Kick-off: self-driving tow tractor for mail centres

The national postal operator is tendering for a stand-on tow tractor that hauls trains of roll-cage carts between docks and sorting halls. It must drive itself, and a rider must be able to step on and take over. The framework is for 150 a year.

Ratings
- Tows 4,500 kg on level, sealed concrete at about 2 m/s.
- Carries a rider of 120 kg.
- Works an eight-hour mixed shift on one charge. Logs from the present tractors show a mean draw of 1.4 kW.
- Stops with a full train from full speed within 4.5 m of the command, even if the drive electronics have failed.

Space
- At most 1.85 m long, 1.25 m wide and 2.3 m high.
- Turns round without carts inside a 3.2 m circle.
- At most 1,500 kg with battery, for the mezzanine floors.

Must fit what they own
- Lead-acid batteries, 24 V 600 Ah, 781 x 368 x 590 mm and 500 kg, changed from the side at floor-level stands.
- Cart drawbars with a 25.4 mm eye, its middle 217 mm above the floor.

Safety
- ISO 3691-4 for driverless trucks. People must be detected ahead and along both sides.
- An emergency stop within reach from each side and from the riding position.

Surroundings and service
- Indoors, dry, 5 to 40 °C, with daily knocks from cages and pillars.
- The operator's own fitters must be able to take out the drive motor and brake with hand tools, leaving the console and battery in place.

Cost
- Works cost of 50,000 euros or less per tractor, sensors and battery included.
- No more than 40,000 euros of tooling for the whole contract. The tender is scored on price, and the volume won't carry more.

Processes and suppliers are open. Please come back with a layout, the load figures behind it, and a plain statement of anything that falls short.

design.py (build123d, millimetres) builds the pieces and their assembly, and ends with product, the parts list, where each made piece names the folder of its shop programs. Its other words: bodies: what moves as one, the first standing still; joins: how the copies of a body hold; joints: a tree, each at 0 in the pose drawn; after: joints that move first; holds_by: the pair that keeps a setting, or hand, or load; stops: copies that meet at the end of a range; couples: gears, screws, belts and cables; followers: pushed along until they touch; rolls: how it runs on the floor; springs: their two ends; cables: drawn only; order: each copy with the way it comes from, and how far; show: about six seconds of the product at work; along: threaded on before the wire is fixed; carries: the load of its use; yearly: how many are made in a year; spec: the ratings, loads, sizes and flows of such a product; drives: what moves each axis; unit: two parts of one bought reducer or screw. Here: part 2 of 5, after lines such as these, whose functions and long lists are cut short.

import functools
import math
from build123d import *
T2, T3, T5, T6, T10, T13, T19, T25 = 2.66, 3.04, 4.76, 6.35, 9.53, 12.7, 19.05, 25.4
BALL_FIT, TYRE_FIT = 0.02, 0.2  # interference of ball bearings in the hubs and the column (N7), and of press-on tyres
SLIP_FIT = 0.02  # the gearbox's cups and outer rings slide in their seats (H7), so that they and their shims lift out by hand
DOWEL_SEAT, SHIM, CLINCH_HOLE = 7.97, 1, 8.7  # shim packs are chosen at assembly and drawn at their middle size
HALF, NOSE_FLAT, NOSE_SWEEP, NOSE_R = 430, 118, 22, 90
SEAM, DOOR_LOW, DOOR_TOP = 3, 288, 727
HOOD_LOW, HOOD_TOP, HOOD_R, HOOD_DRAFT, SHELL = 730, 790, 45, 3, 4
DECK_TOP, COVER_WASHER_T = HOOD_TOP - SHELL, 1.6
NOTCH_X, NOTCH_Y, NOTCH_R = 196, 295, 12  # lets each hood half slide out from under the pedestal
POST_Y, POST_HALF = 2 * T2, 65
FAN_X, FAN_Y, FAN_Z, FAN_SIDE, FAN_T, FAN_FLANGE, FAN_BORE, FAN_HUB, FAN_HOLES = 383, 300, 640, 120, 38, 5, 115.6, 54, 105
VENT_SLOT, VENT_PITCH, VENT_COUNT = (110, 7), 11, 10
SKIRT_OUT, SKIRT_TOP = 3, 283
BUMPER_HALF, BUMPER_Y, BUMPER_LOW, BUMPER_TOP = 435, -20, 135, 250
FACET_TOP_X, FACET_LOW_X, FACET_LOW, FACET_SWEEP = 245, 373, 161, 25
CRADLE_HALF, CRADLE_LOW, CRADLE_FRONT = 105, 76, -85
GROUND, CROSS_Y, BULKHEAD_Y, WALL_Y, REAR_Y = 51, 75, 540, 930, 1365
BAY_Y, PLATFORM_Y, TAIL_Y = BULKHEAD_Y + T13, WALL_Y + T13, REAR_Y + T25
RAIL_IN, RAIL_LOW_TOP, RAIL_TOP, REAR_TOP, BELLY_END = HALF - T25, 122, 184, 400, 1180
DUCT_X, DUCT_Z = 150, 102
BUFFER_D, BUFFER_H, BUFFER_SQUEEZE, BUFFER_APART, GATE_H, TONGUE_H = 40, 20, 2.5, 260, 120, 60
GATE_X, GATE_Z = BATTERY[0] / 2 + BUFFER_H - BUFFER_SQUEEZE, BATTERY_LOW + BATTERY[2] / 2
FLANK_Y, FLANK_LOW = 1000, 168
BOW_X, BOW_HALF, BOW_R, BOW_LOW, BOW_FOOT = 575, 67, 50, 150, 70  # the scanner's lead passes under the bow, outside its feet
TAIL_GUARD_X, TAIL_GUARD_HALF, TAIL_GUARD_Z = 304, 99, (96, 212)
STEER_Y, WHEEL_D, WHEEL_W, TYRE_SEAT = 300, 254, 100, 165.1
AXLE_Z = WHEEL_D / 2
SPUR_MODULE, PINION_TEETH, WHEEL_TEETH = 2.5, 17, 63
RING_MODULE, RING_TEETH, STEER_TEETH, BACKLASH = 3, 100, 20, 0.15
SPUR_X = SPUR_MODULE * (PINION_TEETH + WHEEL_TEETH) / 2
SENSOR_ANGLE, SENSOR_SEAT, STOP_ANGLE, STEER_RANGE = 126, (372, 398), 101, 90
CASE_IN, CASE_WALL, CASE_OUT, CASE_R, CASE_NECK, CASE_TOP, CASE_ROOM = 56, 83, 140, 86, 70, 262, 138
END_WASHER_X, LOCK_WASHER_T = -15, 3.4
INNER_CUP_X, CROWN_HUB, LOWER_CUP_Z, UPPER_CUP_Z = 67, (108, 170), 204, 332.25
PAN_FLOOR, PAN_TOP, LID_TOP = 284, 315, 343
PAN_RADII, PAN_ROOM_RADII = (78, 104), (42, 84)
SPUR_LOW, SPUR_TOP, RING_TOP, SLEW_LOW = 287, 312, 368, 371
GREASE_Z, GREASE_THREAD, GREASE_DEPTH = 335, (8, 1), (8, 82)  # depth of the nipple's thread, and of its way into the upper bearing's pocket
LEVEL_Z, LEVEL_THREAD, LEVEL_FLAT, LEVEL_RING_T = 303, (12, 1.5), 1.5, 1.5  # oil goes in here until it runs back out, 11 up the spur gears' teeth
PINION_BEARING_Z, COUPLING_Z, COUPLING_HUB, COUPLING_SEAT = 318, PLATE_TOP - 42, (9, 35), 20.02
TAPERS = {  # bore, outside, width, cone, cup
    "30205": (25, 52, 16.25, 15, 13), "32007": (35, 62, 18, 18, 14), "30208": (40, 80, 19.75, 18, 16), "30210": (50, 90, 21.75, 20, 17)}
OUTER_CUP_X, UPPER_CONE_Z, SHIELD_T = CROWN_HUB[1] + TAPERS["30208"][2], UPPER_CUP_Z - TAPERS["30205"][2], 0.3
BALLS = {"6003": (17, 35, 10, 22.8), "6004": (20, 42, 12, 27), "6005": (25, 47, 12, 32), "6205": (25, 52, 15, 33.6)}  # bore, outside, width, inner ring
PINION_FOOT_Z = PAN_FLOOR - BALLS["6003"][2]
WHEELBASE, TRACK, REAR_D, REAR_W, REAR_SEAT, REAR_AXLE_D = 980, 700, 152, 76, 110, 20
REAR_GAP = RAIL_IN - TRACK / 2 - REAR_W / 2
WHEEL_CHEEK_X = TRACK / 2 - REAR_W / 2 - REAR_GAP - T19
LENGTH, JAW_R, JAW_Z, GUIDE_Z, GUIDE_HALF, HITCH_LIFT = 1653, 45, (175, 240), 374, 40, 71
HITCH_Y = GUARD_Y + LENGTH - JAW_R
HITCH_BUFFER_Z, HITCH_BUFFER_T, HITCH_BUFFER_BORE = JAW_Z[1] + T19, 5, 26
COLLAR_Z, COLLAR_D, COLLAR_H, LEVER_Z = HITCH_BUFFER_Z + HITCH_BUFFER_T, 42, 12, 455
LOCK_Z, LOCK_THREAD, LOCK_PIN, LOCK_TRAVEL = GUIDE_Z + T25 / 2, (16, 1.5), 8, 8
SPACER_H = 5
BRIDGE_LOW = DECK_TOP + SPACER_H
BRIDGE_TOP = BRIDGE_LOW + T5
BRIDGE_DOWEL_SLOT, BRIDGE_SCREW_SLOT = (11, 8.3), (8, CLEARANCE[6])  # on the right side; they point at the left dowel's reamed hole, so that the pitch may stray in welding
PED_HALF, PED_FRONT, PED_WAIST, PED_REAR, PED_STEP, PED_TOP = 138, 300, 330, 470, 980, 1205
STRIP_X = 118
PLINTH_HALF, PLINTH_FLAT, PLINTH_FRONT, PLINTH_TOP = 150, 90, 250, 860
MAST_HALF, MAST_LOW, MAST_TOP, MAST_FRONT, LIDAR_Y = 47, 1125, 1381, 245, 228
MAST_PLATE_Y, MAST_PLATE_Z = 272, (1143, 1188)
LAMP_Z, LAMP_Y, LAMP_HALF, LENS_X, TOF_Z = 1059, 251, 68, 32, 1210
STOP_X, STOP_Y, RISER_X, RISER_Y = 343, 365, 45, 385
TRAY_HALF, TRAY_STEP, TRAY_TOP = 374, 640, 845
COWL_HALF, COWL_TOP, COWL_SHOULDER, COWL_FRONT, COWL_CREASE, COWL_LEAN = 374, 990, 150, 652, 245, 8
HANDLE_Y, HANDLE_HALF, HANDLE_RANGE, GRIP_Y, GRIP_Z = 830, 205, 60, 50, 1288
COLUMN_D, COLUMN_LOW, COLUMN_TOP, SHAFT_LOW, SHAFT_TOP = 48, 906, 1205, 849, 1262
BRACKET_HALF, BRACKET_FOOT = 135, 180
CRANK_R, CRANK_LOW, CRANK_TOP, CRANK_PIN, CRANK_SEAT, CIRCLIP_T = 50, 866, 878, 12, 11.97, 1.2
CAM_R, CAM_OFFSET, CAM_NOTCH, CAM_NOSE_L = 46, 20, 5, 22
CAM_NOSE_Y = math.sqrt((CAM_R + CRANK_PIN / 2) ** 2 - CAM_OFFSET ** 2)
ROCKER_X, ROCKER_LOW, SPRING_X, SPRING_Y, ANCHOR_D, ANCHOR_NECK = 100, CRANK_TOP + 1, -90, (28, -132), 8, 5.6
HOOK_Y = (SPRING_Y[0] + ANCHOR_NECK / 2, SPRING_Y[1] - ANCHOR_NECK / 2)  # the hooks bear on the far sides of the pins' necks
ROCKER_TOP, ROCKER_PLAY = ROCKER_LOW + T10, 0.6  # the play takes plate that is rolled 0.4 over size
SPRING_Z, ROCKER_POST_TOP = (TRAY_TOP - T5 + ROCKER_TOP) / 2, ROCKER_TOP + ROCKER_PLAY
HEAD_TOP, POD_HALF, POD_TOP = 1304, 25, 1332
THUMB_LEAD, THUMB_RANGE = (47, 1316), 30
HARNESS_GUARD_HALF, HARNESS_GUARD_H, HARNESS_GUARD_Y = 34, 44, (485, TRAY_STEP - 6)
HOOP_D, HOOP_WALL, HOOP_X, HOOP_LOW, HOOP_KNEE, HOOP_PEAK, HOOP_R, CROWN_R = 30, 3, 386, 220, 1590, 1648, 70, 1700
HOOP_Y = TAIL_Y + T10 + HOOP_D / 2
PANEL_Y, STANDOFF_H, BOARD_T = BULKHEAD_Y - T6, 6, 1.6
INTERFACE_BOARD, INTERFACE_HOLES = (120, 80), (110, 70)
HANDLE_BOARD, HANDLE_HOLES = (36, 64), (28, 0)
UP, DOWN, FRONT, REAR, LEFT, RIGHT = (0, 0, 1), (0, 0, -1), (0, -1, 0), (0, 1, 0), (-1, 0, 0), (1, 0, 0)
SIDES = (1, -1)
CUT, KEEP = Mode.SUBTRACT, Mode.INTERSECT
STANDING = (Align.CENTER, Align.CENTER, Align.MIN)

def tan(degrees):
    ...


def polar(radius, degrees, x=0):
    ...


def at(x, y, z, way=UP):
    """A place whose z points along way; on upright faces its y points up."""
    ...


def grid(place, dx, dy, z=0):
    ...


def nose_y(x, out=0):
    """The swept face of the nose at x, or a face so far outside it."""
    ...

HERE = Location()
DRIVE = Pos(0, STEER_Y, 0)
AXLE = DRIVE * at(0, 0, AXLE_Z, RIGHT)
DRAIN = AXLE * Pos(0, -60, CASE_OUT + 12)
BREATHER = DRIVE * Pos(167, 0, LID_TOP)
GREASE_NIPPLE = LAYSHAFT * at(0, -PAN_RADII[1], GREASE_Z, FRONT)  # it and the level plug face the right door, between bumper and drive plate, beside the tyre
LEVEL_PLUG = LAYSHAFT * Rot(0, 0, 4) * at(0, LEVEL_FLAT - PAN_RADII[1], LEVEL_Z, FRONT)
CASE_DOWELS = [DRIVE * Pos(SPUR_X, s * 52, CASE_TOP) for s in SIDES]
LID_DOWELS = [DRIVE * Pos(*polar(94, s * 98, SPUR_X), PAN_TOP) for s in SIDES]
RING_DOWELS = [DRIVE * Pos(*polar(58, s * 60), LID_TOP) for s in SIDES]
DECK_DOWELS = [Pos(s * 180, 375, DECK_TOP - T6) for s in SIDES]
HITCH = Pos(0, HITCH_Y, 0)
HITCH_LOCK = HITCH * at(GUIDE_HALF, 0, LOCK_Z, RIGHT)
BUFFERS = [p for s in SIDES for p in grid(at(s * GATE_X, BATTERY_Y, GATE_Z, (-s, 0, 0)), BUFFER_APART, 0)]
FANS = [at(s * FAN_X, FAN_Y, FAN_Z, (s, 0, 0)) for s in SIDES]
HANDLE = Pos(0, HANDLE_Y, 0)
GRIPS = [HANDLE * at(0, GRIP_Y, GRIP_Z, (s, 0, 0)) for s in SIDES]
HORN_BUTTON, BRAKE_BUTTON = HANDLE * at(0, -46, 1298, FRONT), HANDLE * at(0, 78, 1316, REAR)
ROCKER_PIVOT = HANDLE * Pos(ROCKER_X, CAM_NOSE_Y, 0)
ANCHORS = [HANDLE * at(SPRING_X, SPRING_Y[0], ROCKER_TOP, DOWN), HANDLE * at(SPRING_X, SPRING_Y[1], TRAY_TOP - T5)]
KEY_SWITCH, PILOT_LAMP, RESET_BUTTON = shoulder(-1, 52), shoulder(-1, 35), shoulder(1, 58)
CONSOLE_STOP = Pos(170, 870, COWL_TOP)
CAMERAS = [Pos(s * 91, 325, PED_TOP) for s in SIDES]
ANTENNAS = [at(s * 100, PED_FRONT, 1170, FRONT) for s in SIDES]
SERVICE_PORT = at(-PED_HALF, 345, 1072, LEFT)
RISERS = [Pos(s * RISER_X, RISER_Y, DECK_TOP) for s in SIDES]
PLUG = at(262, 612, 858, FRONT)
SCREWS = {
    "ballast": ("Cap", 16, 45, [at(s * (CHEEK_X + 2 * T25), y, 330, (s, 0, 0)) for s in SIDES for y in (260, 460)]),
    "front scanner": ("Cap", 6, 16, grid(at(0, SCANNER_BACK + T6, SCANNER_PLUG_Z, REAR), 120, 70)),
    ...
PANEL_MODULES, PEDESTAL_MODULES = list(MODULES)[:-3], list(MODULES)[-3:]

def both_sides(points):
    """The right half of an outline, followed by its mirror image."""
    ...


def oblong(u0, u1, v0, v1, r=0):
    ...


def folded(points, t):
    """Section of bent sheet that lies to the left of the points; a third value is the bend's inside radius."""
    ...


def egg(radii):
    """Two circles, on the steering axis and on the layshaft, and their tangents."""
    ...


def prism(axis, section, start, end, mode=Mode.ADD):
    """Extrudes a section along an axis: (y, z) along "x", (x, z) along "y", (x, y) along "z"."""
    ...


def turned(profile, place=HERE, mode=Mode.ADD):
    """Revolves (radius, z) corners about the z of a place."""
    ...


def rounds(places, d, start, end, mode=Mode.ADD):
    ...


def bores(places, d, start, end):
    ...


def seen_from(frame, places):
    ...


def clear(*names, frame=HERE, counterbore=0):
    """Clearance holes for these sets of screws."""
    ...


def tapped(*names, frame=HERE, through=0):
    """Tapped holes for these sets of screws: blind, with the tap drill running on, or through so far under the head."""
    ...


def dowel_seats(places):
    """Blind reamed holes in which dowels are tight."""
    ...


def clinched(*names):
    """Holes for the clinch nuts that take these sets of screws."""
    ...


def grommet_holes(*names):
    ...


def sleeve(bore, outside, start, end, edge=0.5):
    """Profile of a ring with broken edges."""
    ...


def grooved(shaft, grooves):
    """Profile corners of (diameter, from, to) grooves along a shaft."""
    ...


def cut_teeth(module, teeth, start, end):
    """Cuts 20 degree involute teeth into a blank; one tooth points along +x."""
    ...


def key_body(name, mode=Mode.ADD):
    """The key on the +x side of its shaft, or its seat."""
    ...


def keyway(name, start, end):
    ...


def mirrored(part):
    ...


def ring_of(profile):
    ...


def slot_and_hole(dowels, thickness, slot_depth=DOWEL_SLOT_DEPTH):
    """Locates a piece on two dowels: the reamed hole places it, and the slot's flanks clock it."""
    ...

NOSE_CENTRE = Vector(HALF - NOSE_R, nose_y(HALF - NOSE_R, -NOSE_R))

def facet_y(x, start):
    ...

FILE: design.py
@functools.cache
def make_bumper_wing_right():
    """An upright face whose outer corner is folded back along a slanting line."""
    top, low = Vector(FACET_TOP_X, BUMPER_Y, BUMPER_TOP), Vector(FACET_LOW_X, BUMPER_Y, FACET_LOW + 3)
    along = (low - top).normalized()
    angle = math.degrees(math.atan(tan(FACET_SWEEP) / -along.Z))
    hinge = Axis(top + Vector(0, T5 + 5, 0), -along)
    edge = Face(Wire.make_polygon([top, low, low + Vector(0, T5, 0), top + Vector(0, T5, 0)]))
    a, b = (Vector(Vertex(*p).rotate(hinge, angle).center()) for p in (top, low))
    outward = Vector(1, tan(FACET_SWEEP), 0)
    facet = Face(Wire.make_polygon([a, b, b + outward * (BUMPER_HALF - T5 - b.X), a + outward * (BUMPER_HALF - T5 - a.X)]))
    with BuildPart() as wing:
        prism("y", [(CRADLE_HALF, BUMPER_LOW), (low.X, BUMPER_LOW), (low.X, low.Z), (top.X, top.Z), (CRADLE_HALF, BUMPER_TOP)], BUMPER_Y, BUMPER_Y + T5)
        revolve(edge, axis=hinge, revolution_arc=angle)
        extrude(facet, amount=T5, dir=Vector(REAR).rotate(Axis((0, 0, 0), hinge.direction), angle))
    return wing.part


def make_bumper_wing_left():
    return mirrored(make_bumper_wing_right())


@functools.cache
def make_bumper_end_right():
    start, end = FACET_LOW_X + 2.2, 158
    with BuildPart() as corner:
        prism("z", folded([(start, BUMPER_Y), (BUMPER_HALF, facet_y(BUMPER_HALF, start), 5), (BUMPER_HALF, end)], T5), BUMPER_LOW, FACET_LOW)
        prism("x", [(facet_y(BUMPER_HALF, start) + 8, FACET_LOW), (end, FACET_LOW), (end, BUMPER_TOP), (facet_y(BUMPER_HALF, FACET_TOP_X) - 5, BUMPER_TOP), (facet_y(BUMPER_HALF, start) + 8, FACET_LOW + 16)], BUMPER_HALF - T5, BUMPER_HALF)
    return corner.part


def make_bumper_end_left():
    return mirrored(make_bumper_end_right())


def make_bumper_top():
    side, radius, front = BUMPER_HALF - T5, NOSE_R + SKIRT_OUT, BUMPER_Y + T5
    arc = [NOSE_CENTRE + Vector(polar(radius, a)) for a in (-24, -45, NOSE_SWEEP - 90)]
    corners = [arc[2], (120, nose_y(120, SKIRT_OUT)), (120, front), (FACET_TOP_X + 2, front), (side, facet_y(side, FACET_TOP_X + 2) + T5), (side, arc[0].Y), arc[0]]
    with BuildPart() as top:
        prism("z", Face(Wire([Edge.make_three_point_arc(*arc), *Wire.make_polygon(corners, close=False).edges()])), BUMPER_TOP - T5, BUMPER_TOP)
    return top.part


def make_floor_bar():  # carries the floor plate's front edge
    with BuildPart() as bar:
        prism("y", oblong(-RAIL_IN, RAIL_IN, RAIL_TOP - T13, RAIL_TOP), PLATFORM_Y, PLATFORM_Y + T25)
    return bar.part


def make_floor_plate():
    with BuildPart() as floor:
        prism("z", oblong(1 - HALF, HALF - 1, PLATFORM_Y + 4, REAR_Y - 6, 5), RAIL_TOP, RAIL_TOP + T6)
        bores([Pos(-DUCT_X, 1040, RAIL_TOP)], 24, 0, T6)
        clear("floor")
    return floor.part


def make_battery_gate():  # its tongue hooks into the bulkhead, and its screws draw the buffers against the battery
    front, rear = BAY_Y + 2, PLATFORM_Y + 8
    half = [(BULKHEAD_Y + 1, TONGUE_H / 2, 3), (front, TONGUE_H / 2), (front, GATE_H / 2, 8), (rear, GATE_H / 2, 12)]
    with BuildPart() as gate:
        prism("x", [(y, GATE_Z + s * z, *r) for s in SIDES for y, z, *r in half[::s]], GATE_X, GATE_X + T10)
        bores(BUFFERS, 8, -T10, 0)
        clear("gate")
    return gate.part


def make_tail_guard():  # covers the leads from the rear plate to the hoop's leg
    half = [(TAIL_GUARD_HALF + 25, TAIL_Y), (TAIL_GUARD_HALF, TAIL_Y, 3), (TAIL_GUARD_HALF, HOOP_Y + HOOP_D / 2, 3)]
    with BuildPart() as guard:
        prism("z", Pos(TAIL_GUARD_X, 0) * folded(both_sides(half)[::-1], T3), *TAIL_GUARD_Z)
        clear("tail guard")
    return guard.part


def make_scanner_bow():  # takes the knocks for a flank scanner, and ends below its beam
    front, rear = FLANK_Y - BOW_HALF, FLANK_Y + BOW_HALF
    with BuildPart() as bow:
        prism("z", folded([(HALF, front), (BOW_X, front, BOW_R), (BOW_X, rear, BOW_R), (HALF, rear)], T10), BOW_FOOT, BUMPER_TOP)
        prism("y", [(HALF + 10, BOW_FOOT - 5), (BOW_X + 5, BOW_FOOT - 5), (BOW_X + 5, BOW_LOW), (HALF + 30, BOW_LOW)], front - 5, rear + 5, CUT)
    return bow.part


def make_flank_bracket():
    with BuildPart() as bracket:
        prism("x", oblong(FLANK_Y - 50, FLANK_Y + 50, 60, FLANK_LOW + 96, 12), HALF, HALF + T10)  # leaves room for the bow's welds
        clear("flank bracket", "flank scanner")
    return bracket.part


def make_deck():
    y = POST_Y + T13
    with BuildPart() as deck:
        prism("x", folded([(BULKHEAD_Y, 732), (BULKHEAD_Y, DECK_TOP, 6.5), (y + 36, DECK_TOP, 6.5), (y, DECK_TOP - 36, 6.5), (y, 708)], T6), -365, 365)
        prism("z", both_sides([(POST_HALF, 0), (POST_HALF, 80, 10), (130, 80), (365, 175, 40), (365, BULKHEAD_Y)]), 700, HOOD_TOP, KEEP)
        grommet_holes("Deck")
        clear("deck front", "deck rear")
        tapped("hood", "bridge", through=20)
        bores(DECK_DOWELS, DOWEL_SEAT, 0, T6)
    return deck.part


def make_fan_bracket():
    with BuildPart() as bracket:
        prism("y", folded([(FAN_X, FAN_Z - 68), (FAN_X, DECK_TOP - T6, 3), (FAN_X - 50, DECK_TOP - T6)], T3), FAN_Y - 68, FAN_Y + 68)
        bores(FANS, FAN_BORE, -T3, 0)
        tapped("fan", through=50)
    return bracket.part


# ---------------------------------------------------------------- doors and hood

def door_skin():
    prism("z", folded([(SEAM / 2, 0), (NOSE_FLAT, 0, 4), (HALF, nose_y(HALF), NOSE_R - T2), (HALF, BAY_Y)], T2), DOOR_LOW, DOOR_TOP)
    with BuildSketch(Plane.YZ.offset(HALF)) as slots:  # the fan's inlet; the air leaves through the open underside
        with Locations((FAN_Y, FAN_Z)), GridLocations(1, VENT_PITCH, 1, VENT_COUNT):
            SlotOverall(*VENT_SLOT)
    extrude(slots.sketch, amount=-T2, mode=CUT)
    clear("door rear")


def make_door_right():
    with BuildPart() as door:
        door_skin()
        clear("door front")
    return door.part


def make_door_left():
    with BuildPart() as door:
        door_skin()
        mirror(about=Plane.YZ, mode=Mode.REPLACE)
    return door.part


def make_door_lip():  # the right door clamps it to the post
    with BuildPart() as lip:
        prism("y", oblong(-40, POST_HALF, DOOR_LOW + 12, DOOR_TOP - 20, 5), T2, POST_Y)
        clear("door front")
    return lip.part


@functools.cache
def hood_body(inset, below=0):
    """The hood across both halves as a solid, inset from its outer face, and carried on below its rim."""
    lean = inset / math.cos(math.radians(HOOD_DRAFT)) - below * tan(HOOD_DRAFT)
    side = HALF - lean
    plan = both_sides([(NOSE_FLAT - lean * tan(NOSE_SWEEP / 2), lean, 55 - lean), (side, nose_y(side, -lean), NOSE_R - lean), (side, BULKHEAD_Y + 70, 55)])
    with BuildPart() as body:
        prism("z", plan, HOOD_LOW - below, HOOD_TOP - inset)
        draft(body.faces().filter_by(lambda f: abs(f.normal_at().Z) < 0.1), Plane.XY.offset(HOOD_LOW - below), HOOD_DRAFT)
        fillet(body.edges().group_by(Axis.Z)[-1], HOOD_R - inset)
    return body.part


def hood_half(side):
    add(hood_body(0))
    add(hood_body(SHELL, 5), mode=CUT)
    prism("z", oblong(side * SEAM / 2, side * (HALF + 5), -5, BULKHEAD_Y - 6), HOOD_LOW - 5, HOOD_TOP + 5, KEEP)
    prism("z", oblong(-NOTCH_X, NOTCH_X, NOTCH_Y, BULKHEAD_Y + 20, NOTCH_R), DECK_TOP - 1, HOOD_TOP, CUT)
    clear("hood")


def make_hood_right():
    with BuildPart() as hood:
        hood_half(1)
    return hood.part


def make_hood_left():
    with BuildPart() as hood:
        hood_half(-1)
    return hood.part


# ---------------------------------------------------------------- drive unit

CASE_AXLE_BORES = [(62, CASE_IN, 64), (56, 64, INNER_CUP_X - SHIM), (90 + SLIP_FIT, INNER_CUP_X - SHIM, CASE_WALL), (CASE_ROOM, CASE_WALL, CASE_OUT)]
CASE_UPRIGHT_BORES = [(52, 188, LOWER_CUP_Z - SHIM), (62 + SLIP_FIT, LOWER_CUP_Z - SHIM, 220), (64, 220, CASE_TOP)]
PAN_BORES = [(SPUR_X, 64, CASE_TOP), (0, BALLS["6003"][1] + SLIP_FIT, PINION_FOOT_Z), (0, 30, PINION_FOOT_Z - 3)]
LID_SEATS = [(0, 47 + SLIP_FIT, PINION_BEARING_Z + 12.3), (SPUR_X, 52 + SLIP_FIT, UPPER_CUP_Z + SHIM)]
LID_BORES = [(0, 36, LID_TOP), (SPUR_X, 46, UPPER_CUP_Z + SHIM + 4)]
WHEEL_SEAL, PINION_SEAL = (48, 62, 8), (24, 40, 7)
LEAD_IN = 0.4


def lead_in(place, d):
    """Chamfers the mouth of a seat."""
    turned([(0, 0), (d / 2 + LEAD_IN, 0), (d / 2, -LEAD_IN), (0, -LEAD_IN)], place, CUT)


def case_section():
    waist = AXLE_Z + 8
    rim = math.sqrt(CASE_R ** 2 - 8 ** 2)
    belly = Edge.make_three_point_arc((-rim, waist), (0, AXLE_Z - CASE_R), (rim, waist))
    return Face(Wire([belly, *Wire.make_polygon([(rim, waist), (CASE_NECK, CASE_TOP), (-CASE_NECK, CASE_TOP), (-rim, waist)], close=False).edges()]))


def make_gear_case():
    with BuildPart() as case:
        prism("x", case_section(), CASE_IN, CASE_OUT)
        for d, start, end in CASE_AXLE_BORES:
            bores(seen_from(DRIVE, [AXLE]), d, start, end)
        for d, start, end in CASE_UPRIGHT_BORES:
            bores([Pos(SPUR_X, 0, 0)], d, start, end)
        for place, d in ((at(CASE_IN, 0, AXLE_Z, LEFT), 62), (at(CASE_WALL, 0, AXLE_Z, RIGHT), CASE_AXLE_BORES[2][0]), (at(CASE_OUT, 0, AXLE_Z, RIGHT), CASE_ROOM)):
            lead_in(place, d)
        dowel_seats(seen_from(DRIVE, CASE_DOWELS))
        tapped("case cover", "pan", frame=DRIVE)
    return case.part


def pan_outline():
    """The lid's outline, with a flat for the level plug's sealing ring."""
    return egg(PAN_RADII).split(Plane(seen_from(DRIVE, [LEVEL_PLUG])[0]), Keep.BOTTOM)


def make_gear_pan():
    rim = pan_outline()
    with BuildPart() as pan:
        prism("z", rim, CASE_TOP, PAN_TOP)
        prism("z", egg(PAN_ROOM_RADII), PAN_FLOOR, PAN_TOP, CUT)
        for x, d, floor in PAN_BORES:
            bores([Pos(x, 0, 0)], d, floor, PAN_FLOOR)
        lead_in(Pos(0, 0, PAN_FLOOR), PAN_BORES[1][1])
        bores(seen_from(DRIVE, [LEVEL_PLUG]), LEVEL_THREAD[0], PAN_ROOM_RADII[1] - PAN_RADII[1], 0)
        slot_and_hole(CASE_DOWELS, PAN_FLOOR - CASE_TOP, slot_depth=PAN_FLOOR - CASE_TOP)
        dowel_seats(seen_from(DRIVE, LID_DOWELS))
        clear("pan", frame=DRIVE, counterbore=20)
        tapped("lid", frame=DRIVE)
    return pan.part


def make_gear_lid():
    with BuildPart() as lid:
        prism("z", egg(PAN_RADII), PAN_TOP, LID_TOP)
        for x, d, roof in LID_SEATS + LID_BORES:
            bores([Pos(x, 0, 0)], d, PAN_TOP, roof)
        for x, d, _ in LID_SEATS:
            lead_in(at(x, 0, PAN_TOP, DOWN), d)
        bores([HERE], PINION_SEAL[1], LID_TOP - PINION_SEAL[2], LID_TOP)
        lead_in(Pos(0, 0, LID_TOP), PINION_SEAL[1])
        slot_and_hole(LID_DOWELS, LID_TOP - PAN_TOP)
        bores(seen_from(DRIVE, [BREATHER]), 10, PAN_TOP - LID_TOP, 0)
        for d, depth in zip((GREASE_THREAD[0], GREASE_THREAD[0] - GREASE_THREAD[1]), GREASE_DEPTH):
            bores(seen_from(DRIVE, [GREASE_NIPPLE]), d, -depth, 1)
        clear("lid", frame=DRIVE, counterbore=14)
        dowel_seats(seen_from(DRIVE, RING_DOWELS))
        tapped("ring to lid", "lug", frame=DRIVE)
    return lid.part


CASE_COVER = [(41.5, 136), (68.5, 136), (68.93, 136.5), (68.93, CASE_OUT), (85, CASE_OUT), (85.5, CASE_OUT + 0.5), (85.5, 151), (84.5, 152), (50, 152), (48, 198), (45, 201), (0, 201),
              (0, 195), (36, 195), (36, OUTER_CUP_X + SHIM), (40 + SLIP_FIT / 2, OUTER_CUP_X + SHIM), (40 + SLIP_FIT / 2, CROWN_HUB[1]), (41, CROWN_HUB[1] - 2), (41, 136.5)]
# The seats step down both ways from the inner cone's, so nothing is pressed over the seal's hardened land. The bearings' load centres lie 87 and 173 from the tyre's middle:
# 7.5 kN on the tyre puts 15 kN on the inner one, which gives 24,000 h at full speed. Crown wheel and flange are pressed on; the crown's key alone bears 320 N m at 97 MPa.
FLANGE_SEAT, INNER_CONE_SEAT, CROWN_SEAT, OUTER_CONE_SEAT, FLANGE_HUB = 40.04, 50.02, 45.04, 40.02, 66
INNER_CONE_X = INNER_CUP_X + TAPERS["30210"][2]
WHEEL_SHAFT = [(0, -2), (19, -2), (FLANGE_SEAT / 2, -1), (FLANGE_SEAT / 2, 48, 1.5), (23.3, 48), (WHEEL_SEAL[0] / 2, 50.5), (WHEEL_SEAL[0] / 2, 66), (INNER_CONE_SEAT / 2, 68), (INNER_CONE_SEAT / 2, INNER_CONE_X, 1),
               (29.5, INNER_CONE_X), (30, INNER_CONE_X + 0.5), (30, CROWN_HUB[0] - 0.5), (29.5, CROWN_HUB[0]), (CROWN_SEAT / 2, CROWN_HUB[0], 1), (CROWN_SEAT / 2, CROWN_HUB[1] - 2), (22, CROWN_HUB[1] - 0.5),
               (OUTER_CONE_SEAT / 2, CROWN_HUB[1] - 0.5), (OUTER_CONE_SEAT / 2, 188), (19, 189), (0, 189)]
WHEEL_FLANGE = [(20.5, -3), (32, -3), (FLANGE_HUB / 2 - 0.03, -2), (FLANGE_HUB / 2 - 0.03, 30), (64, 30), (65, 31), (65, 47), (64, 48), (21.7, 48), (20, 46.3), (20, -2.5)]
WHEEL_CENTRE = [(71, -50), (81, -50), ((TYRE_SEAT + TYRE_FIT) / 2, -47), ((TYRE_SEAT + TYRE_FIT) / 2, 47), (81, 50), (71, 50), (70, 30), (34, 30), (FLANGE_HUB / 2, 29), (FLANGE_HUB / 2, 14.5), (33.5, 14), (69, 14)]
# No roller takes the flange's 45 to 68 kN of pressing: it goes on before the cover, while the shaft's far end stands on the press's anvil. At a seal change
# a puller in the wheel's bolt holes bears on the shaft's end, and a 10.9 stud in the shaft's M16 centre thread, good for 130 kN, draws the flange on again.
END_WASHER = [(0, END_WASHER_X), (24.5, END_WASHER_X), (25, END_WASHER_X + 0.5), (25, -3.5), (24.5, -3), (0, -3)]
# The motor pinion runs in two bearings of its own (k5), the upper one sealed and greased for life; a claw coupling takes up its offset from the motor.
# Both bearings are pressed on at the bench, with the pinion on the anvil: the lower one is small enough to pass the spur wheel's teeth on the way in.
PINION_JOURNALS, PINION_TOP, PINION_STEP = (17.01, 25.01), COUPLING_Z - COUPLING_HUB[0], COUPLING_Z - COUPLING_HUB[1]
MOTOR_PINION = [(0, PINION_FOOT_Z - 1), (7.5, PINION_FOOT_Z - 1), (PINION_JOURNALS[0] / 2, PINION_FOOT_Z), (PINION_JOURNALS[0] / 2, PAN_FLOOR), (11, PAN_FLOOR), (11, 285),
                (23.75, 285), (23.75, 314), (15, 314), (15, PINION_BEARING_Z),
                (PINION_JOURNALS[1] / 2, PINION_BEARING_Z), (PINION_JOURNALS[1] / 2, 330), (PINION_SEAL[0] / 2, 331.5), (PINION_SEAL[0] / 2, PINION_STEP - 2), (11.3, PINION_STEP),
                (COUPLING_SEAT / 2, PINION_STEP), (COUPLING_SEAT / 2, PINION_TOP - 1), (9, PINION_TOP), (0, PINION_TOP)]
# The upper taper bearing stands above the oil and runs in grease. The nipple feeds its pocket from above; a shield between its cone and the spur wheel's hub
# keeps the grease in, and lets air and surplus pass its lip.
SPUR_HUB = UPPER_CONE_Z - SHIELD_T
SPUR_WHEEL = [(15.5, SPUR_LOW), (81.25, SPUR_LOW), (81.25, SPUR_TOP), (21, SPUR_TOP), (21, SPUR_HUB), (15.5, SPUR_HUB), (15, SPUR_HUB - 0.5), (15, SPUR_LOW + 0.5)]
RING_GEAR = [(31.5, LID_TOP), (153, LID_TOP), (153, RING_TOP), (105, RING_TOP), (105, SLEW_LOW), (79.98, SLEW_LOW), (79.98, 376), (79, 377), (70, 377), (70, RING_TOP - 4),
             (30, RING_TOP - 4), (30, LID_TOP + 1.5)]
STEERING_PINION = [(11.5, 341), (33, 341), (33, 370), (11.5, 370), (11, 369.5), (11, 341.5)]
SENSOR_PINION = [(8, 356), (33, 356), (33, RING_TOP), (16.5, RING_TOP), (16.5, SENSOR_SEAT[1]), (5.5, SENSOR_SEAT[1]), (5, SENSOR_SEAT[1] - 0.5), (5, SENSOR_SEAT[0]), (8, SENSOR_SEAT[0])]


def make_case_cover():
    with BuildPart() as cover:
        turned(CASE_COVER)
        bores(seen_from(AXLE, [DRAIN]), 10, -20, 0)
        clear("case cover", frame=AXLE)
    return cover.part


def make_wheel_shaft():
    with BuildPart() as shaft:
        turned(WHEEL_SHAFT)
        key_body("flange", CUT)
        key_body("crown", CUT)
        tapped("shaft end", frame=AXLE)
    return shaft.part


def make_wheel_flange():
    with BuildPart() as flange:
        turned(WHEEL_FLANGE)
        keyway("flange", -3, 48)
        tapped("wheel", frame=AXLE, through=40)
    return flange.part


def make_wheel_centre():  # seat for a 10 x 4 x 6.5 inch press-on tyre
    with BuildPart() as centre:
        turned(WHEEL_CENTRE)
        clear("wheel", frame=AXLE)
    return centre.part


def make_end_washer():
    with BuildPart() as washer:
        turned(END_WASHER)
        clear("shaft end", frame=AXLE)
    return washer.part


def make_motor_pinion():
    with BuildPart() as pinion:
        turned(MOTOR_PINION)
        cut_teeth(SPUR_MODULE, PINION_TEETH, SPUR_LOW - 2, SPUR_TOP + 2)
        key_body("pinion", CUT)
    return pinion.part


def make_spur_wheel():  # finish-hobbed from hardened and tempered bar, so no quench warps it; the hard pinion runs it in
    with BuildPart() as wheel:
        turned(SPUR_WHEEL)
        cut_teeth(SPUR_MODULE, WHEEL_TEETH, SPUR_LOW, SPUR_TOP)
        keyway("spur", SPUR_LOW, SPUR_HUB)
    return wheel.part


def make_ring_gear():
    with BuildPart() as gear:
        turned(RING_GEAR)
        slot_and_hole(RING_DOWELS, RING_TOP - LID_TOP)
        clear("ring to lid", frame=DRIVE)
        clear("ring to bearing", frame=DRIVE, counterbore=18)
        cut_teeth(RING_MODULE, RING_TEETH, LID_TOP, RING_TOP)
    return gear.part


def make_steering_pinion():
    with BuildPart() as pinion:
        turned(STEERING_PINION)
        cut_teeth(RING_MODULE, STEER_TEETH, LID_TOP - 2, RING_TOP + 2)
        keyway("steering", LID_TOP - 2, RING_TOP + 2)
    return pinion.part


def make_sensor_pinion():
    with BuildPart() as pinion:
        turned(SENSOR_PINION)
        cut_teeth(RING_MODULE, STEER_TEETH, 356, RING_TOP)
        keyway("sensor", *SENSOR_SEAT)
    return pinion.part


STEER_MESH = Rot(0, 0, 180 / STEER_TEETH)

# ---------------------------------------------------------------- rear wheels and coupler

HUB_END, HUB_SEAT = REAR_W / 2, REAR_W / 2 - BALLS["6205"][2]
AXLE_HEAD, AXLE_NUT, AXLE_WASHER_T, AXLE_THREAD = HALF - TRACK / 2, WHEEL_CHEEK_X - TRACK / 2, 6, 29
HUB_RIM, HUB_BORE = (REAR_SEAT + TYRE_FIT) / 2, (BALLS["6205"][1] - BALL_FIT) / 2
REAR_HUB = [(26.5, -HUB_END), (54, -HUB_END), (HUB_RIM, 2 - HUB_END), (HUB_RIM, HUB_END - 2), (54, HUB_END), (26.5, HUB_END), (HUB_BORE, HUB_END - 0.5), (HUB_BORE, HUB_SEAT),
            (22, HUB_SEAT), (22, -HUB_SEAT), (HUB_BORE, -HUB_SEAT), (HUB_BORE, 0.5 - HUB_END)]
AXLE_R, SPACER_R = REAR_AXLE_D / 2 - 0.02, REAR_AXLE_D / 2
REAR_AXLE = [(0, AXLE_NUT - AXLE_THREAD), (6.5, AXLE_NUT - AXLE_THREAD), (8, AXLE_NUT - AXLE_THREAD + 1.5), (8, AXLE_NUT + 5), (AXLE_R, AXLE_NUT + 9), (AXLE_R, AXLE_HEAD), (18, AXLE_HEAD),
             (18, AXLE_HEAD + 7), (17, AXLE_HEAD + 8), (0, AXLE_HEAD + 8)]
# The inner spacer's collar centres it in the hub, and the outer ones plug into the bearings with their shims: the wheel goes into its fork as one.
INNER_SPACER = [(r, s * z) for s in SIDES for r, z in [(SPACER_R + 0.25, HUB_SEAT - 1), (SPACER_R + 1.25, HUB_SEAT), (16, HUB_SEAT), (16, 12), (21.5, 6)][::s]]
OUTER_SPACER = [(SPACER_R + 0.5, -13), (12, -13), (12.49, -12), (12.49, SHIM), (16, SHIM), (16, REAR_GAP - 1), (15, REAR_GAP), (SPACER_R + 0.5, REAR_GAP), (SPACER_R, REAR_GAP - 0.5), (SPACER_R, -12.5)]
STEM_D, HITCH_TIP = 20, JAW_Z[1] - HITCH_LIFT
LOCK_PLAY = (0.5, 2.5)  # on each side of the plunger; the second lets the pin sink into its buffer
LOCK_GROOVES = [(11, z - LOCK_PIN / 2 - play, z + LOCK_PIN / 2 + play) for z, play in zip((LOCK_Z - HITCH_LIFT, LOCK_Z), LOCK_PLAY)]  # the plunger holds the pin open in the first, and locks it shut in the second
HITCH_PIN = [(0, HITCH_TIP), (9, HITCH_TIP), (12.35, JAW_Z[0]), (12.35, GUIDE_Z - HITCH_LIFT), (STEM_D / 2, GUIDE_Z - HITCH_LIFT), *grooved(STEM_D, LOCK_GROOVES),
             (STEM_D / 2, LEVER_Z + 12), (STEM_D / 2 - 1, LEVER_Z + 13), (0, LEVER_Z + 13)]
HITCH_COLLAR = sleeve(25, COLLAR_D, COLLAR_Z, COLLAR_Z + COLLAR_H)
HITCH_SPRING = dict(wire=2, outer=32, active_coils=7, free_length=118, fitted_length=GUIDE_Z - COLLAR_Z - COLLAR_H)
COUPLER_Y = TAIL_Y + T19
PIN_GUIDE = both_sides([(GUIDE_HALF, COUPLER_Y), (GUIDE_HALF, HITCH_Y + 28, 15)])


def make_rear_hub():
    return ring_of(REAR_HUB)


def make_rear_axle():
    with BuildPart() as axle:
        turned(REAR_AXLE)
        bores(grid(HERE, 18, 0, AXLE_HEAD), 5.5, 2, 8)  # for a pin spanner
    return axle.part


def make_inner_spacer():
    return ring_of(INNER_SPACER)


def make_outer_spacer():
    return ring_of(OUTER_SPACER)


def make_coupler_plate():
    with BuildPart() as plate:
        prism("y", oblong(-102, 102, 155, 405, 15), TAIL_Y, COUPLER_Y)
        clear("coupler")
    return plate.part


def make_coupler_jaw():
    with BuildPart() as jaw:
        prism("z", both_sides([(52, COUPLER_Y), (JAW_R, HITCH_Y + JAW_R, JAW_R - 2)]), 0, T19)
        bores([HITCH], 25, 0, T19)
    return jaw.part


def make_pin_guide():
    with BuildPart() as guide:
        prism("z", PIN_GUIDE, GUIDE_Z, GUIDE_Z + T25)
        bores([HITCH], STEM_D + 0.5, GUIDE_Z, GUIDE_Z + T25)
        bores([HITCH_LOCK], LOCK_THREAD[0], -GUIDE_HALF, 0)
    return guide.part


def make_hitch_pin():  # for a drawbar eye of 25.4
    with BuildPart() as pin:
        turned(HITCH_PIN)
        bores([at(0, 0, COLLAR_Z + COLLAR_H / 2, RIGHT)], 6, -15, 15)
        bores([at(0, 0, LEVER_Z, RIGHT)], DOWEL_SEAT, -15, 15)
    return pin.part


def make_hitch_collar():
    with BuildPart() as collar:
        turned(HITCH_COLLAR)
        bores([at(0, 0, COLLAR_Z + COLLAR_H / 2, RIGHT)], 6, -25, 25)
    return collar.part


def make_hitch_buffer():  # 70 Shore A; it lies captive round the pin on the upper jaw, and catches the collar when the pin snaps shut
    with BuildPart() as buffer:
        rounds([HERE], COLLAR_D, 0, HITCH_BUFFER_T)
        bores([HERE], HITCH_BUFFER_BORE, 0, HITCH_BUFFER_T)
    return buffer.part


def coil(wire, outer, fitted_length, **_):
    return ring_of(oblong(outer / 2 - wire, outer / 2, 0, fitted_length))


def make_hitch_spring():
    return coil(**HITCH_SPRING)


# ---------------------------------------------------------------- pedestal

def make_bridge_plate():
    with BuildPart() as plate:
        prism("z", both_sides([(PLINTH_FLAT + 8, PLINTH_FRONT - 10, 10), (205, 290, 10), (205, STOP_Y - 40, 10), (STOP_X + 40, STOP_Y - 40, 8), (STOP_X + 40, STOP_Y + 40, 8),
                               (205, STOP_Y + 40, 10), (205, PED_REAR + 5, 10)]), BRIDGE_LOW, BRIDGE_TOP)
        bores(RISERS, 64, SPACER_H, SPACER_H + T5)
        bores(DECK_DOWELS[1:], 8, 0, 20)
        with BuildSketch(DECK_DOWELS[0]):
            SlotOverall(*BRIDGE_DOWEL_SLOT)
        extrude(amount=20, mode=CUT)
        clear("bridge")
        with BuildSketch(*SCREWS["bridge"][3][:2]):
            SlotOverall(*BRIDGE_SCREW_SLOT)
        extrude(amount=-T5, mode=CUT)
        tapped("nose stop", through=10)
    return plate.part


def make_plinth():
    corners = [(PLINTH_FLAT, PLINTH_FRONT, 4), (PLINTH_HALF, PED_FRONT - 8, 4), (PLINTH_HALF, PED_WAIST)]
    with BuildPart() as plinth:
        prism("z", folded(both_sides(corners)[3:] + corners, T3), BRIDGE_TOP, PLINTH_TOP - T3)
    return plinth.part


def make_plinth_lid():
    with BuildPart() as lid:
        prism("z", both_sides([(PLINTH_FLAT, PLINTH_FRONT, 7), (PLINTH_HALF, PED_FRONT - 8, 7), (PLINTH_HALF, PED_WAIST)]), PLINTH_TOP - T3, PLINTH_TOP)
    return lid.part


PED_LINE = [(PED_REAR, PED_TOP), (PED_FRONT, PED_TOP, 4), (PED_FRONT, PED_STEP, 4), (PED_WAIST, PED_STEP - 18, 4), (PED_WAIST, BRIDGE_TOP)]

def make_pedestal_skin():
    with BuildPart() as skin:
        prism("x", folded(PED_LINE, T3), T5 - PED_HALF, PED_HALF - T5)
        prism("y", oblong(-95, 95, 1018, 1100, 10), PED_FRONT, PED_FRONT + T3, CUT)
        bores([*CAMERAS, *ANTENNAS], 14, -T3, 0)
        grommet_holes("Mast")
        clear("camera", "antenna")
        clinched("service panel")
        tapped("panel top", through=10)
    return skin.part


@functools.cache
def make_pedestal_side_right():
    with BuildPart() as side:
        prism("x", [PED_LINE[0], (PED_FRONT, PED_TOP, 7), (PED_FRONT, PED_STEP, 7), *PED_LINE[3:], (PED_REAR, BRIDGE_TOP)], PED_HALF - T5, PED_HALF)
        grommet_holes("Pedestal")
    return side.part


def make_pedestal_side_left():
    with BuildPart() as side:
        add(mirrored(make_pedestal_side_right()))
        bores([SERVICE_PORT], 22.3, -T5, 0)
        tapped("socket tether", through=10)
    return side.part


def make_cover_strip():
    with BuildPart() as strip:
        prism("y", oblong(STRIP_X, PED_HALF - T5, 840, 1156), PED_REAR - T6, PED_REAR)
        tapped("rear cover", through=15)
    return strip.part


def make_pedestal_cover():  # carries and cools the computer
    with BuildPart() as cover:
        prism("y", oblong(-PED_HALF, PED_HALF, BRIDGE_TOP + 5, PED_TOP, 5), PED_REAR, PED_REAR + T6)
        for z in (820, 836, 852, 1186):
            for s in SIDES:
                prism("y", oblong(s * 10, s * 100, z - 3.5, z + 3.5, 3), PED_REAR, PED_REAR + T6, CUT)
        clear("rear cover")
        tapped(*PEDESTAL_MODULES, through=12)
    return cover.part


def make_service_panel():
    with BuildPart() as panel:
        prism("y", oblong(-126, 126, 992, 1118, 6), PED_FRONT - T3, PED_FRONT)
        prism("y", oblong(-112, -46, 1023, 1029, 2), PED_FRONT - T3, PED_FRONT, CUT)
        grommet_holes("Lamp")
        clear("service panel", "panel top")
        clinched("lamp bracket")
    return panel.part


def make_lamp_bracket():
    x, y = LAMP_HALF + T3, PED_FRONT - T3
    with BuildPart() as bracket:
        prism("z", folded([(x, LAMP_Y - 13), (x, y, 3), (-x, y, 3), (-x, LAMP_Y - 13)], T3), LAMP_Z - 13, LAMP_Z + 13)
        clear("lamp", "lamp bracket")
    return bracket.part


def make_mast_cheek():
    with BuildPart() as cheek:
        prism("x", [(PED_FRONT - 15, MAST_LOW), (PED_FRONT, MAST_LOW), (PED_FRONT, MAST_TOP - T6), (MAST_FRONT, MAST_TOP - T6), (MAST_FRONT, MAST_LOW + 55, 10)], MAST_HALF - T5, MAST_HALF)
        clear("tof")
    return cheek.part


def make_mast_plate():
    with BuildPart() as plate:
        prism("y", oblong(T5 - MAST_HALF, MAST_HALF - T5, *MAST_PLATE_Z), MAST_PLATE_Y, MAST_PLATE_Y + T3)
        bores([at(0, MAST_PLATE_Y, 1161, REAR)], 9, 0, T3)
    return plate.part


def make_mast_top():
    with BuildPart() as top:
        prism("z", both_sides([(30, LIDAR_Y - 32, 24), (MAST_HALF, MAST_FRONT - 4, 10), (MAST_HALF, PED_FRONT)]), MAST_TOP - T6, MAST_TOP)
        bores([Pos(0, LIDAR_Y, MAST_TOP)], 18, -T6, 0)
        clear("lidar")
        tapped("arm", through=12)
    return top.part


# ---------------------------------------------------------------- console and handlebar

def make_console_tray():
    y, swing = PLATFORM_Y + T5, HANDLE_RANGE - math.degrees(1 / CRANK_R)
    with BuildPart() as tray:
        prism("x", folded([(y, 775), (y, TRAY_TOP, 5), (TRAY_STEP, TRAY_TOP, 5), (TRAY_STEP, HOOD_TOP, 5), (BULKHEAD_Y - 3, HOOD_TOP)], T5), -TRAY_HALF, TRAY_HALF)
        with BuildSketch(Plane.XY.offset(TRAY_TOP)):  # the ends of this slot stop the handlebar
            SlotArc(Edge.make_three_point_arc(*[Vector(polar(CRANK_R, a - 90)) + Vector(0, HANDLE_Y) for a in (-swing, 0, swing)]), CRANK_PIN + 2)
        extrude(amount=-T5, mode=CUT)
        grommet_holes("Tray")
        bores(ANCHORS[1:], ANCHOR_D, 0, T5)
        clear("tray front", "tray rear", "column bracket")
        tapped("reader", "rocker post", through=55)
        tapped("lead clip", "harness guard", through=10)
    return tray.part


def make_harness_guard():  # covers the console's harness between the deck and the tray's step
    half = [(HARNESS_GUARD_HALF + 25, HOOD_TOP), (HARNESS_GUARD_HALF, HOOD_TOP, 3), (HARNESS_GUARD_HALF, HOOD_TOP + HARNESS_GUARD_H, 3)]
    with BuildPart() as guard:
        prism("y", folded(both_sides(half)[::-1], T3), *HARNESS_GUARD_Y)
        clear("harness guard")
    return guard.part


def make_plug_bracket():
    x, y, _ = PLUG.position
    with BuildPart() as bracket:
        prism("y", [(x - 75, HOOD_TOP), (x + 75, HOOD_TOP), (x + 75, 892, 8), (x - 75, 892, 8)], y, y + T6)
        tapped("plug", through=45)
    return bracket.part


def make_column_bracket():
    top = COWL_TOP - SHELL
    with BuildPart() as bracket:
        prism("y", folded(both_sides([(BRACKET_FOOT, TRAY_TOP + T10), (BRACKET_HALF, TRAY_TOP + T10, 15), (BRACKET_HALF, top, 15)]), T10), HANDLE_Y - 60, HANDLE_Y + 60)
        bores([HANDLE], COLUMN_D + 0.3, top - T10, top)
        tapped("cowl", "column bracket", through=18)
    return bracket.part


COLUMN_BORE = (BALLS["6004"][1] - BALL_FIT) / 2
COLUMN = [(21.5, COLUMN_LOW), (COLUMN_D / 2, COLUMN_LOW), (COLUMN_D / 2, COLUMN_TOP), (21.5, COLUMN_TOP), (COLUMN_BORE, COLUMN_TOP - 0.5), (COLUMN_BORE, COLUMN_TOP - 12), (17, COLUMN_TOP - 12),
          (17, COLUMN_LOW + 12), (COLUMN_BORE, COLUMN_LOW + 12), (COLUMN_BORE, COLUMN_LOW + 0.5)]
CRANK = [(10.5, CRANK_LOW), (CAM_R + CAM_OFFSET, CRANK_LOW), (CAM_R + CAM_OFFSET, CRANK_TOP), (22, CRANK_TOP), (22, 902), (13, 902), (13, COLUMN_LOW - SHIM),
         (10.5, COLUMN_LOW - SHIM), (10, COLUMN_LOW - SHIM - 0.5), (10, CRANK_LOW + 0.5)]
# The spring's 48 N press the rocker's nose into the notch of the crank's heart cam with 90 N: the handlebar stays straight up to 1.8 N m,
# returns with 1.8 to 2.6 N m from any angle, and is damped by the greased nose's friction. Its lengths are taken inside the hooks: at 1.09 N/mm
# it is 205 long and pulls 91 N at full lock, with 390 MPa in the coils and 750 MPa in the hooks, of the 900 that they bear for good.
CENTRING_SPRING = dict(wire=2.5, outer=25, active_coils=32, free_length=122, fitted_length=round(HOOK_Y[0] - HOOK_Y[1], 1))
ROCKER_POST = [(0, TRAY_TOP), (10, TRAY_TOP), (10, ROCKER_LOW), (CRANK_PIN / 2 - 0.03, ROCKER_LOW), (CRANK_PIN / 2 - 0.03, ROCKER_POST_TOP - 0.5), (5.5, ROCKER_POST_TOP), (0, ROCKER_POST_TOP)]
SHAFT_D = 19.98  # a push fit in the bearings, the crank and the yoke
CIRCLIP_GROOVE = (19, CRANK_LOW - 1.3, CRANK_LOW)  # DIN 471 20 x 1.2
HANDLE_SHAFT = [(5, SHAFT_LOW), (9, SHAFT_LOW), (SHAFT_D / 2, SHAFT_LOW + 1), *grooved(SHAFT_D, [CIRCLIP_GROOVE]), (SHAFT_D / 2, SHAFT_TOP - 1), (9, SHAFT_TOP), (5, SHAFT_TOP)]
GRIP_BAR = [(0, 1 - HANDLE_HALF), (9, 1 - HANDLE_HALF), (10, 2 - HANDLE_HALF), (10, HANDLE_HALF - 2), (9, HANDLE_HALF - 1), (0, HANDLE_HALF - 1)]


def make_column():
    with BuildPart() as column:
        turned(COLUMN)
        tapped("shroud", frame=HANDLE, through=18)
    return column.part


def make_handle_shaft():  # hollow for the handle's cable
    with BuildPart() as shaft:
        turned(HANDLE_SHAFT)
        bores(seen_from(HANDLE, SCREWS["crank"][3] + SCREWS["yoke"][3]), 5.6, -20, 0)  # the screws' dog points key the crank and the yoke
    return shaft.part


def heart_cam():
    """A half disc in front, and behind it two eccentric arcs that meet in a notch."""
    rim, notch = CAM_R + CAM_OFFSET, math.sqrt((CAM_R + CAM_NOTCH) ** 2 - CAM_OFFSET ** 2)
    end = math.degrees(math.atan2(notch, -CAM_OFFSET))
    right = [polar(CAM_R, a, CAM_OFFSET) for a in (0, end / 2, end)]
    left = [(-x, y) for x, y in reversed(right)]
    arcs = [right, [right[2], (0, notch - CAM_NOTCH), left[0]], left, [left[2], (0, -rim), right[0]]]
    return Face(Wire([Edge.make_three_point_arc(*arc) for arc in arcs]))


def make_centring_crank():
    with BuildPart() as crank:
        turned(CRANK)
        prism("z", heart_cam(), CRANK_LOW, COLUMN_LOW, KEEP)
        bores([Pos(0, -CRANK_R, 0)], CRANK_SEAT, CRANK_LOW, CRANK_TOP)
        tapped("crank", frame=HANDLE, through=16)
    return crank.part


def make_rocker():
    y, end = CAM_NOSE_Y, SPRING_Y[0]
    with BuildPart() as rocker:
        prism("z", [(ROCKER_X + 16, y - 16, 15), (ROCKER_X + 16, y + 16, 15), (-2, y + 16, 60), (SPRING_X - 16, end + 11, 12), (SPRING_X - 11, end - 17, 12), (2, y - 16, 60)], ROCKER_LOW, ROCKER_TOP)
        for x, y, d in ((ROCKER_X, y, CRANK_PIN), (0, y, CRANK_SEAT), (SPRING_X, end, ANCHOR_D)):
            bores([Pos(x, y, 0)], d, ROCKER_LOW, ROCKER_TOP)
    return rocker.part


def make_rocker_post():
    with BuildPart() as post:
        turned(ROCKER_POST)
        clear("rocker post", frame=ROCKER_PIVOT)
    return post.part


def make_centring_spring():
    return coil(**CENTRING_SPRING)


@functools.cache
def cowl_body(inset, below=0):
    """The cowl as a solid, inset from its outer face: round shoulders, leaning faces, and a facet at each front corner."""
    low, top = TRAY_TOP - 40, COWL_TOP - inset
    half = lambda z: COWL_HALF - inset / math.cos(math.radians(COWL_LEAN)) - (z - TRAY_TOP) * tan(COWL_LEAN)
    faces = [(0, COWL_FRONT, -90), (COWL_CREASE, COWL_FRONT, -60), (-COWL_CREASE, COWL_FRONT, -120), (0, PLATFORM_Y - 6, 90)]
    with BuildPart() as body:
        prism("y", both_sides([(half(low), low), (half(top), top, COWL_SHOULDER - inset)]), COWL_FRONT - 20, PLATFORM_Y + 20)
        for x, y, facing in faces:
            split(bisect_by=Plane((x, y, TRAY_TOP), z_dir=(*polar(1, facing), tan(COWL_LEAN))).offset(-inset), keep=Keep.BOTTOM)
        fillet(body.edges().filter_by(lambda e: e.center().Z > low + 1 and not (e.geom_type == GeomType.LINE and abs((e % 0).Y) > 0.99)), 18 - inset)
        split(bisect_by=Plane.XY.offset(TRAY_TOP + 1 - below))
    return body.part


def make_cowl():
    with BuildPart() as cowl:
        add(cowl_body(0))
        add(cowl_body(SHELL, 5), mode=CUT)
        bores([HANDLE], 50, COWL_TOP - 10, COWL_TOP)
        bores([KEY_SWITCH, RESET_BUTTON, CONSOLE_STOP], 22.5, -10, 1)
        bores([PILOT_LAMP], 16.5, -10, 1)
        clear("cowl")
    return cowl.part


SHROUD_ROWS = [(COWL_TOP + 1, 150, 170, 45), (1060, 104, 124, 36), (1130, 74, 88, 27), (1168, 64, 74, 24)]  # z, width, length, corner


def make_column_shroud():
    with BuildPart() as shroud:
        for inset, mode in ((0, Mode.ADD), (3, CUT)):
            for z, width, length, corner in SHROUD_ROWS:
                with BuildSketch(Plane.XY.offset(z)):
                    RectangleRounded(width - 2 * inset, length - 2 * inset, corner - inset)
            loft(mode=mode)
        z, width, length, corner = SHROUD_ROWS[-1]
        prism("z", oblong(-width / 2, width / 2, -length / 2, length / 2, corner), z, COLUMN_TOP)
        bores([HERE], COLUMN_D + 0.4, z, COLUMN_TOP)
        clear("shroud", frame=HANDLE)
    return shroud.part


YOKE_UPPER = [(-110, 1268), (-45, 1268, 60), (35, 1307, 40), (100, 1307)]
YOKE_LOWER = [(-110, 1220), (-35, 1220, 60), (45, 1268, 30), (100, 1268)]


@functools.cache
def yoke_casting():
    """A guard in front of the hands whose horns rise to the grip bar, with a head and a boss in the middle."""
    plan = both_sides([(150, -85, 60), (HANDLE_HALF, -35, 60), (HANDLE_HALF, 72, 11), (HANDLE_HALF - 24, 72, 11), (HANDLE_HALF - 24, -24, 40), (141, -61, 40), (19, -61, 9), (19, 60, 11)])
    with BuildPart() as yoke:
        prism("z", plan, 1200, 1320)
        prism("x", YOKE_LOWER + YOKE_UPPER[::-1], -HANDLE_HALF - 5, HANDLE_HALF + 5, KEEP)
        walls = yoke.faces().filter_by(lambda f: abs(f.normal_at().Z) < 0.01)
        fillet(walls.edges().filter_by(Axis.Z, reverse=True), 8)
        prism("z", oblong(-20, 20, -24, GRIP_Y + 22, 4), 1252, HEAD_TOP)
        prism("z", oblong(-21, 21, -25, 80), HEAD_TOP, 1320, CUT)
        turned([(0, COLUMN_TOP), (13, COLUMN_TOP), (13, 1209), (22, 1209), (22, 1268), (0, 1268)])
    return yoke.part


def make_handle_yoke():
    with BuildPart() as yoke:
        add(yoke_casting())
        turned([(0, COLUMN_TOP), (10, COLUMN_TOP), (10, SHAFT_TOP + 2.5), (9.75, SHAFT_TOP + 2.5), (0, SHAFT_TOP + 2.5 + 9.75 * tan(31))], mode=CUT)
        bores([HERE], 11, SHAFT_TOP, HEAD_TOP)
        bores(seen_from(HANDLE, GRIPS[:1]), 20.5, -HANDLE_HALF, HANDLE_HALF)
        tapped("yoke", "grip bar", frame=HANDLE, through=16)
        tapped("pod", "handle board", frame=HANDLE)
    return yoke.part


def make_grip_bar():
    return ring_of(GRIP_BAR)


def make_handle_pod():
    with BuildPart() as pod:
        prism("z", oblong(-POD_HALF, POD_HALF, -46, 78, 8), 1275, POD_TOP)
        chamfer(pod.edges().group_by(Axis.Z)[-1], 4)
        prism("z", oblong(-20.2, 20.2, -43, 74, 3), 1275, POD_TOP - 4, CUT)
        for y, z, half in ((GRIP_Y, GRIP_Z, 10.5), (*THUMB_LEAD, 2.5)):  # open below, so that the pod lifts off the bar and the leads
            prism("x", oblong(y - half, y + half, 1250, z + half, half - 0.1), -POD_HALF, POD_HALF, CUT)
        bores(seen_from(HANDLE, [HORN_BUTTON, BRAKE_BUTTON]), 16.5, -4, 0)
        bores(seen_from(HANDLE, SCREWS["grip bar"][3]), 9, 0, 8)
        clear("pod", frame=HANDLE)
    return pod.part


def bare_board(size, apart):
    with BuildPart() as board:
        Box(*size, BOARD_T, align=STANDING)
        bores(grid(HERE, *apart), 3.2, 0, BOARD_T)
    return board.part


def make_handle_board():
    return bare_board(HANDLE_BOARD, HANDLE_HOLES)


def make_interface_board():
    return bare_board(INTERFACE_BOARD, INTERFACE_HOLES)


def make_power_panel():  # spreads the inverters' heat into the bulkhead
    with BuildPart() as panel:
        prism("y", oblong(-405, 405, 445, 728, 10), PANEL_Y, BULKHEAD_Y)
        clear("panel")
        tapped(*PANEL_MODULES, "interface board", through=16)
    return panel.part


# ---------------------------------------------------------------- hoop and backrest

HOOP_LINE = [(-HOOP_X, HOOP_LOW), (-HOOP_X, HOOP_KNEE, HOOP_R), (0, HOOP_PEAK, CROWN_R), (HOOP_X, HOOP_KNEE, HOOP_R), (HOOP_X, HOOP_LOW)]
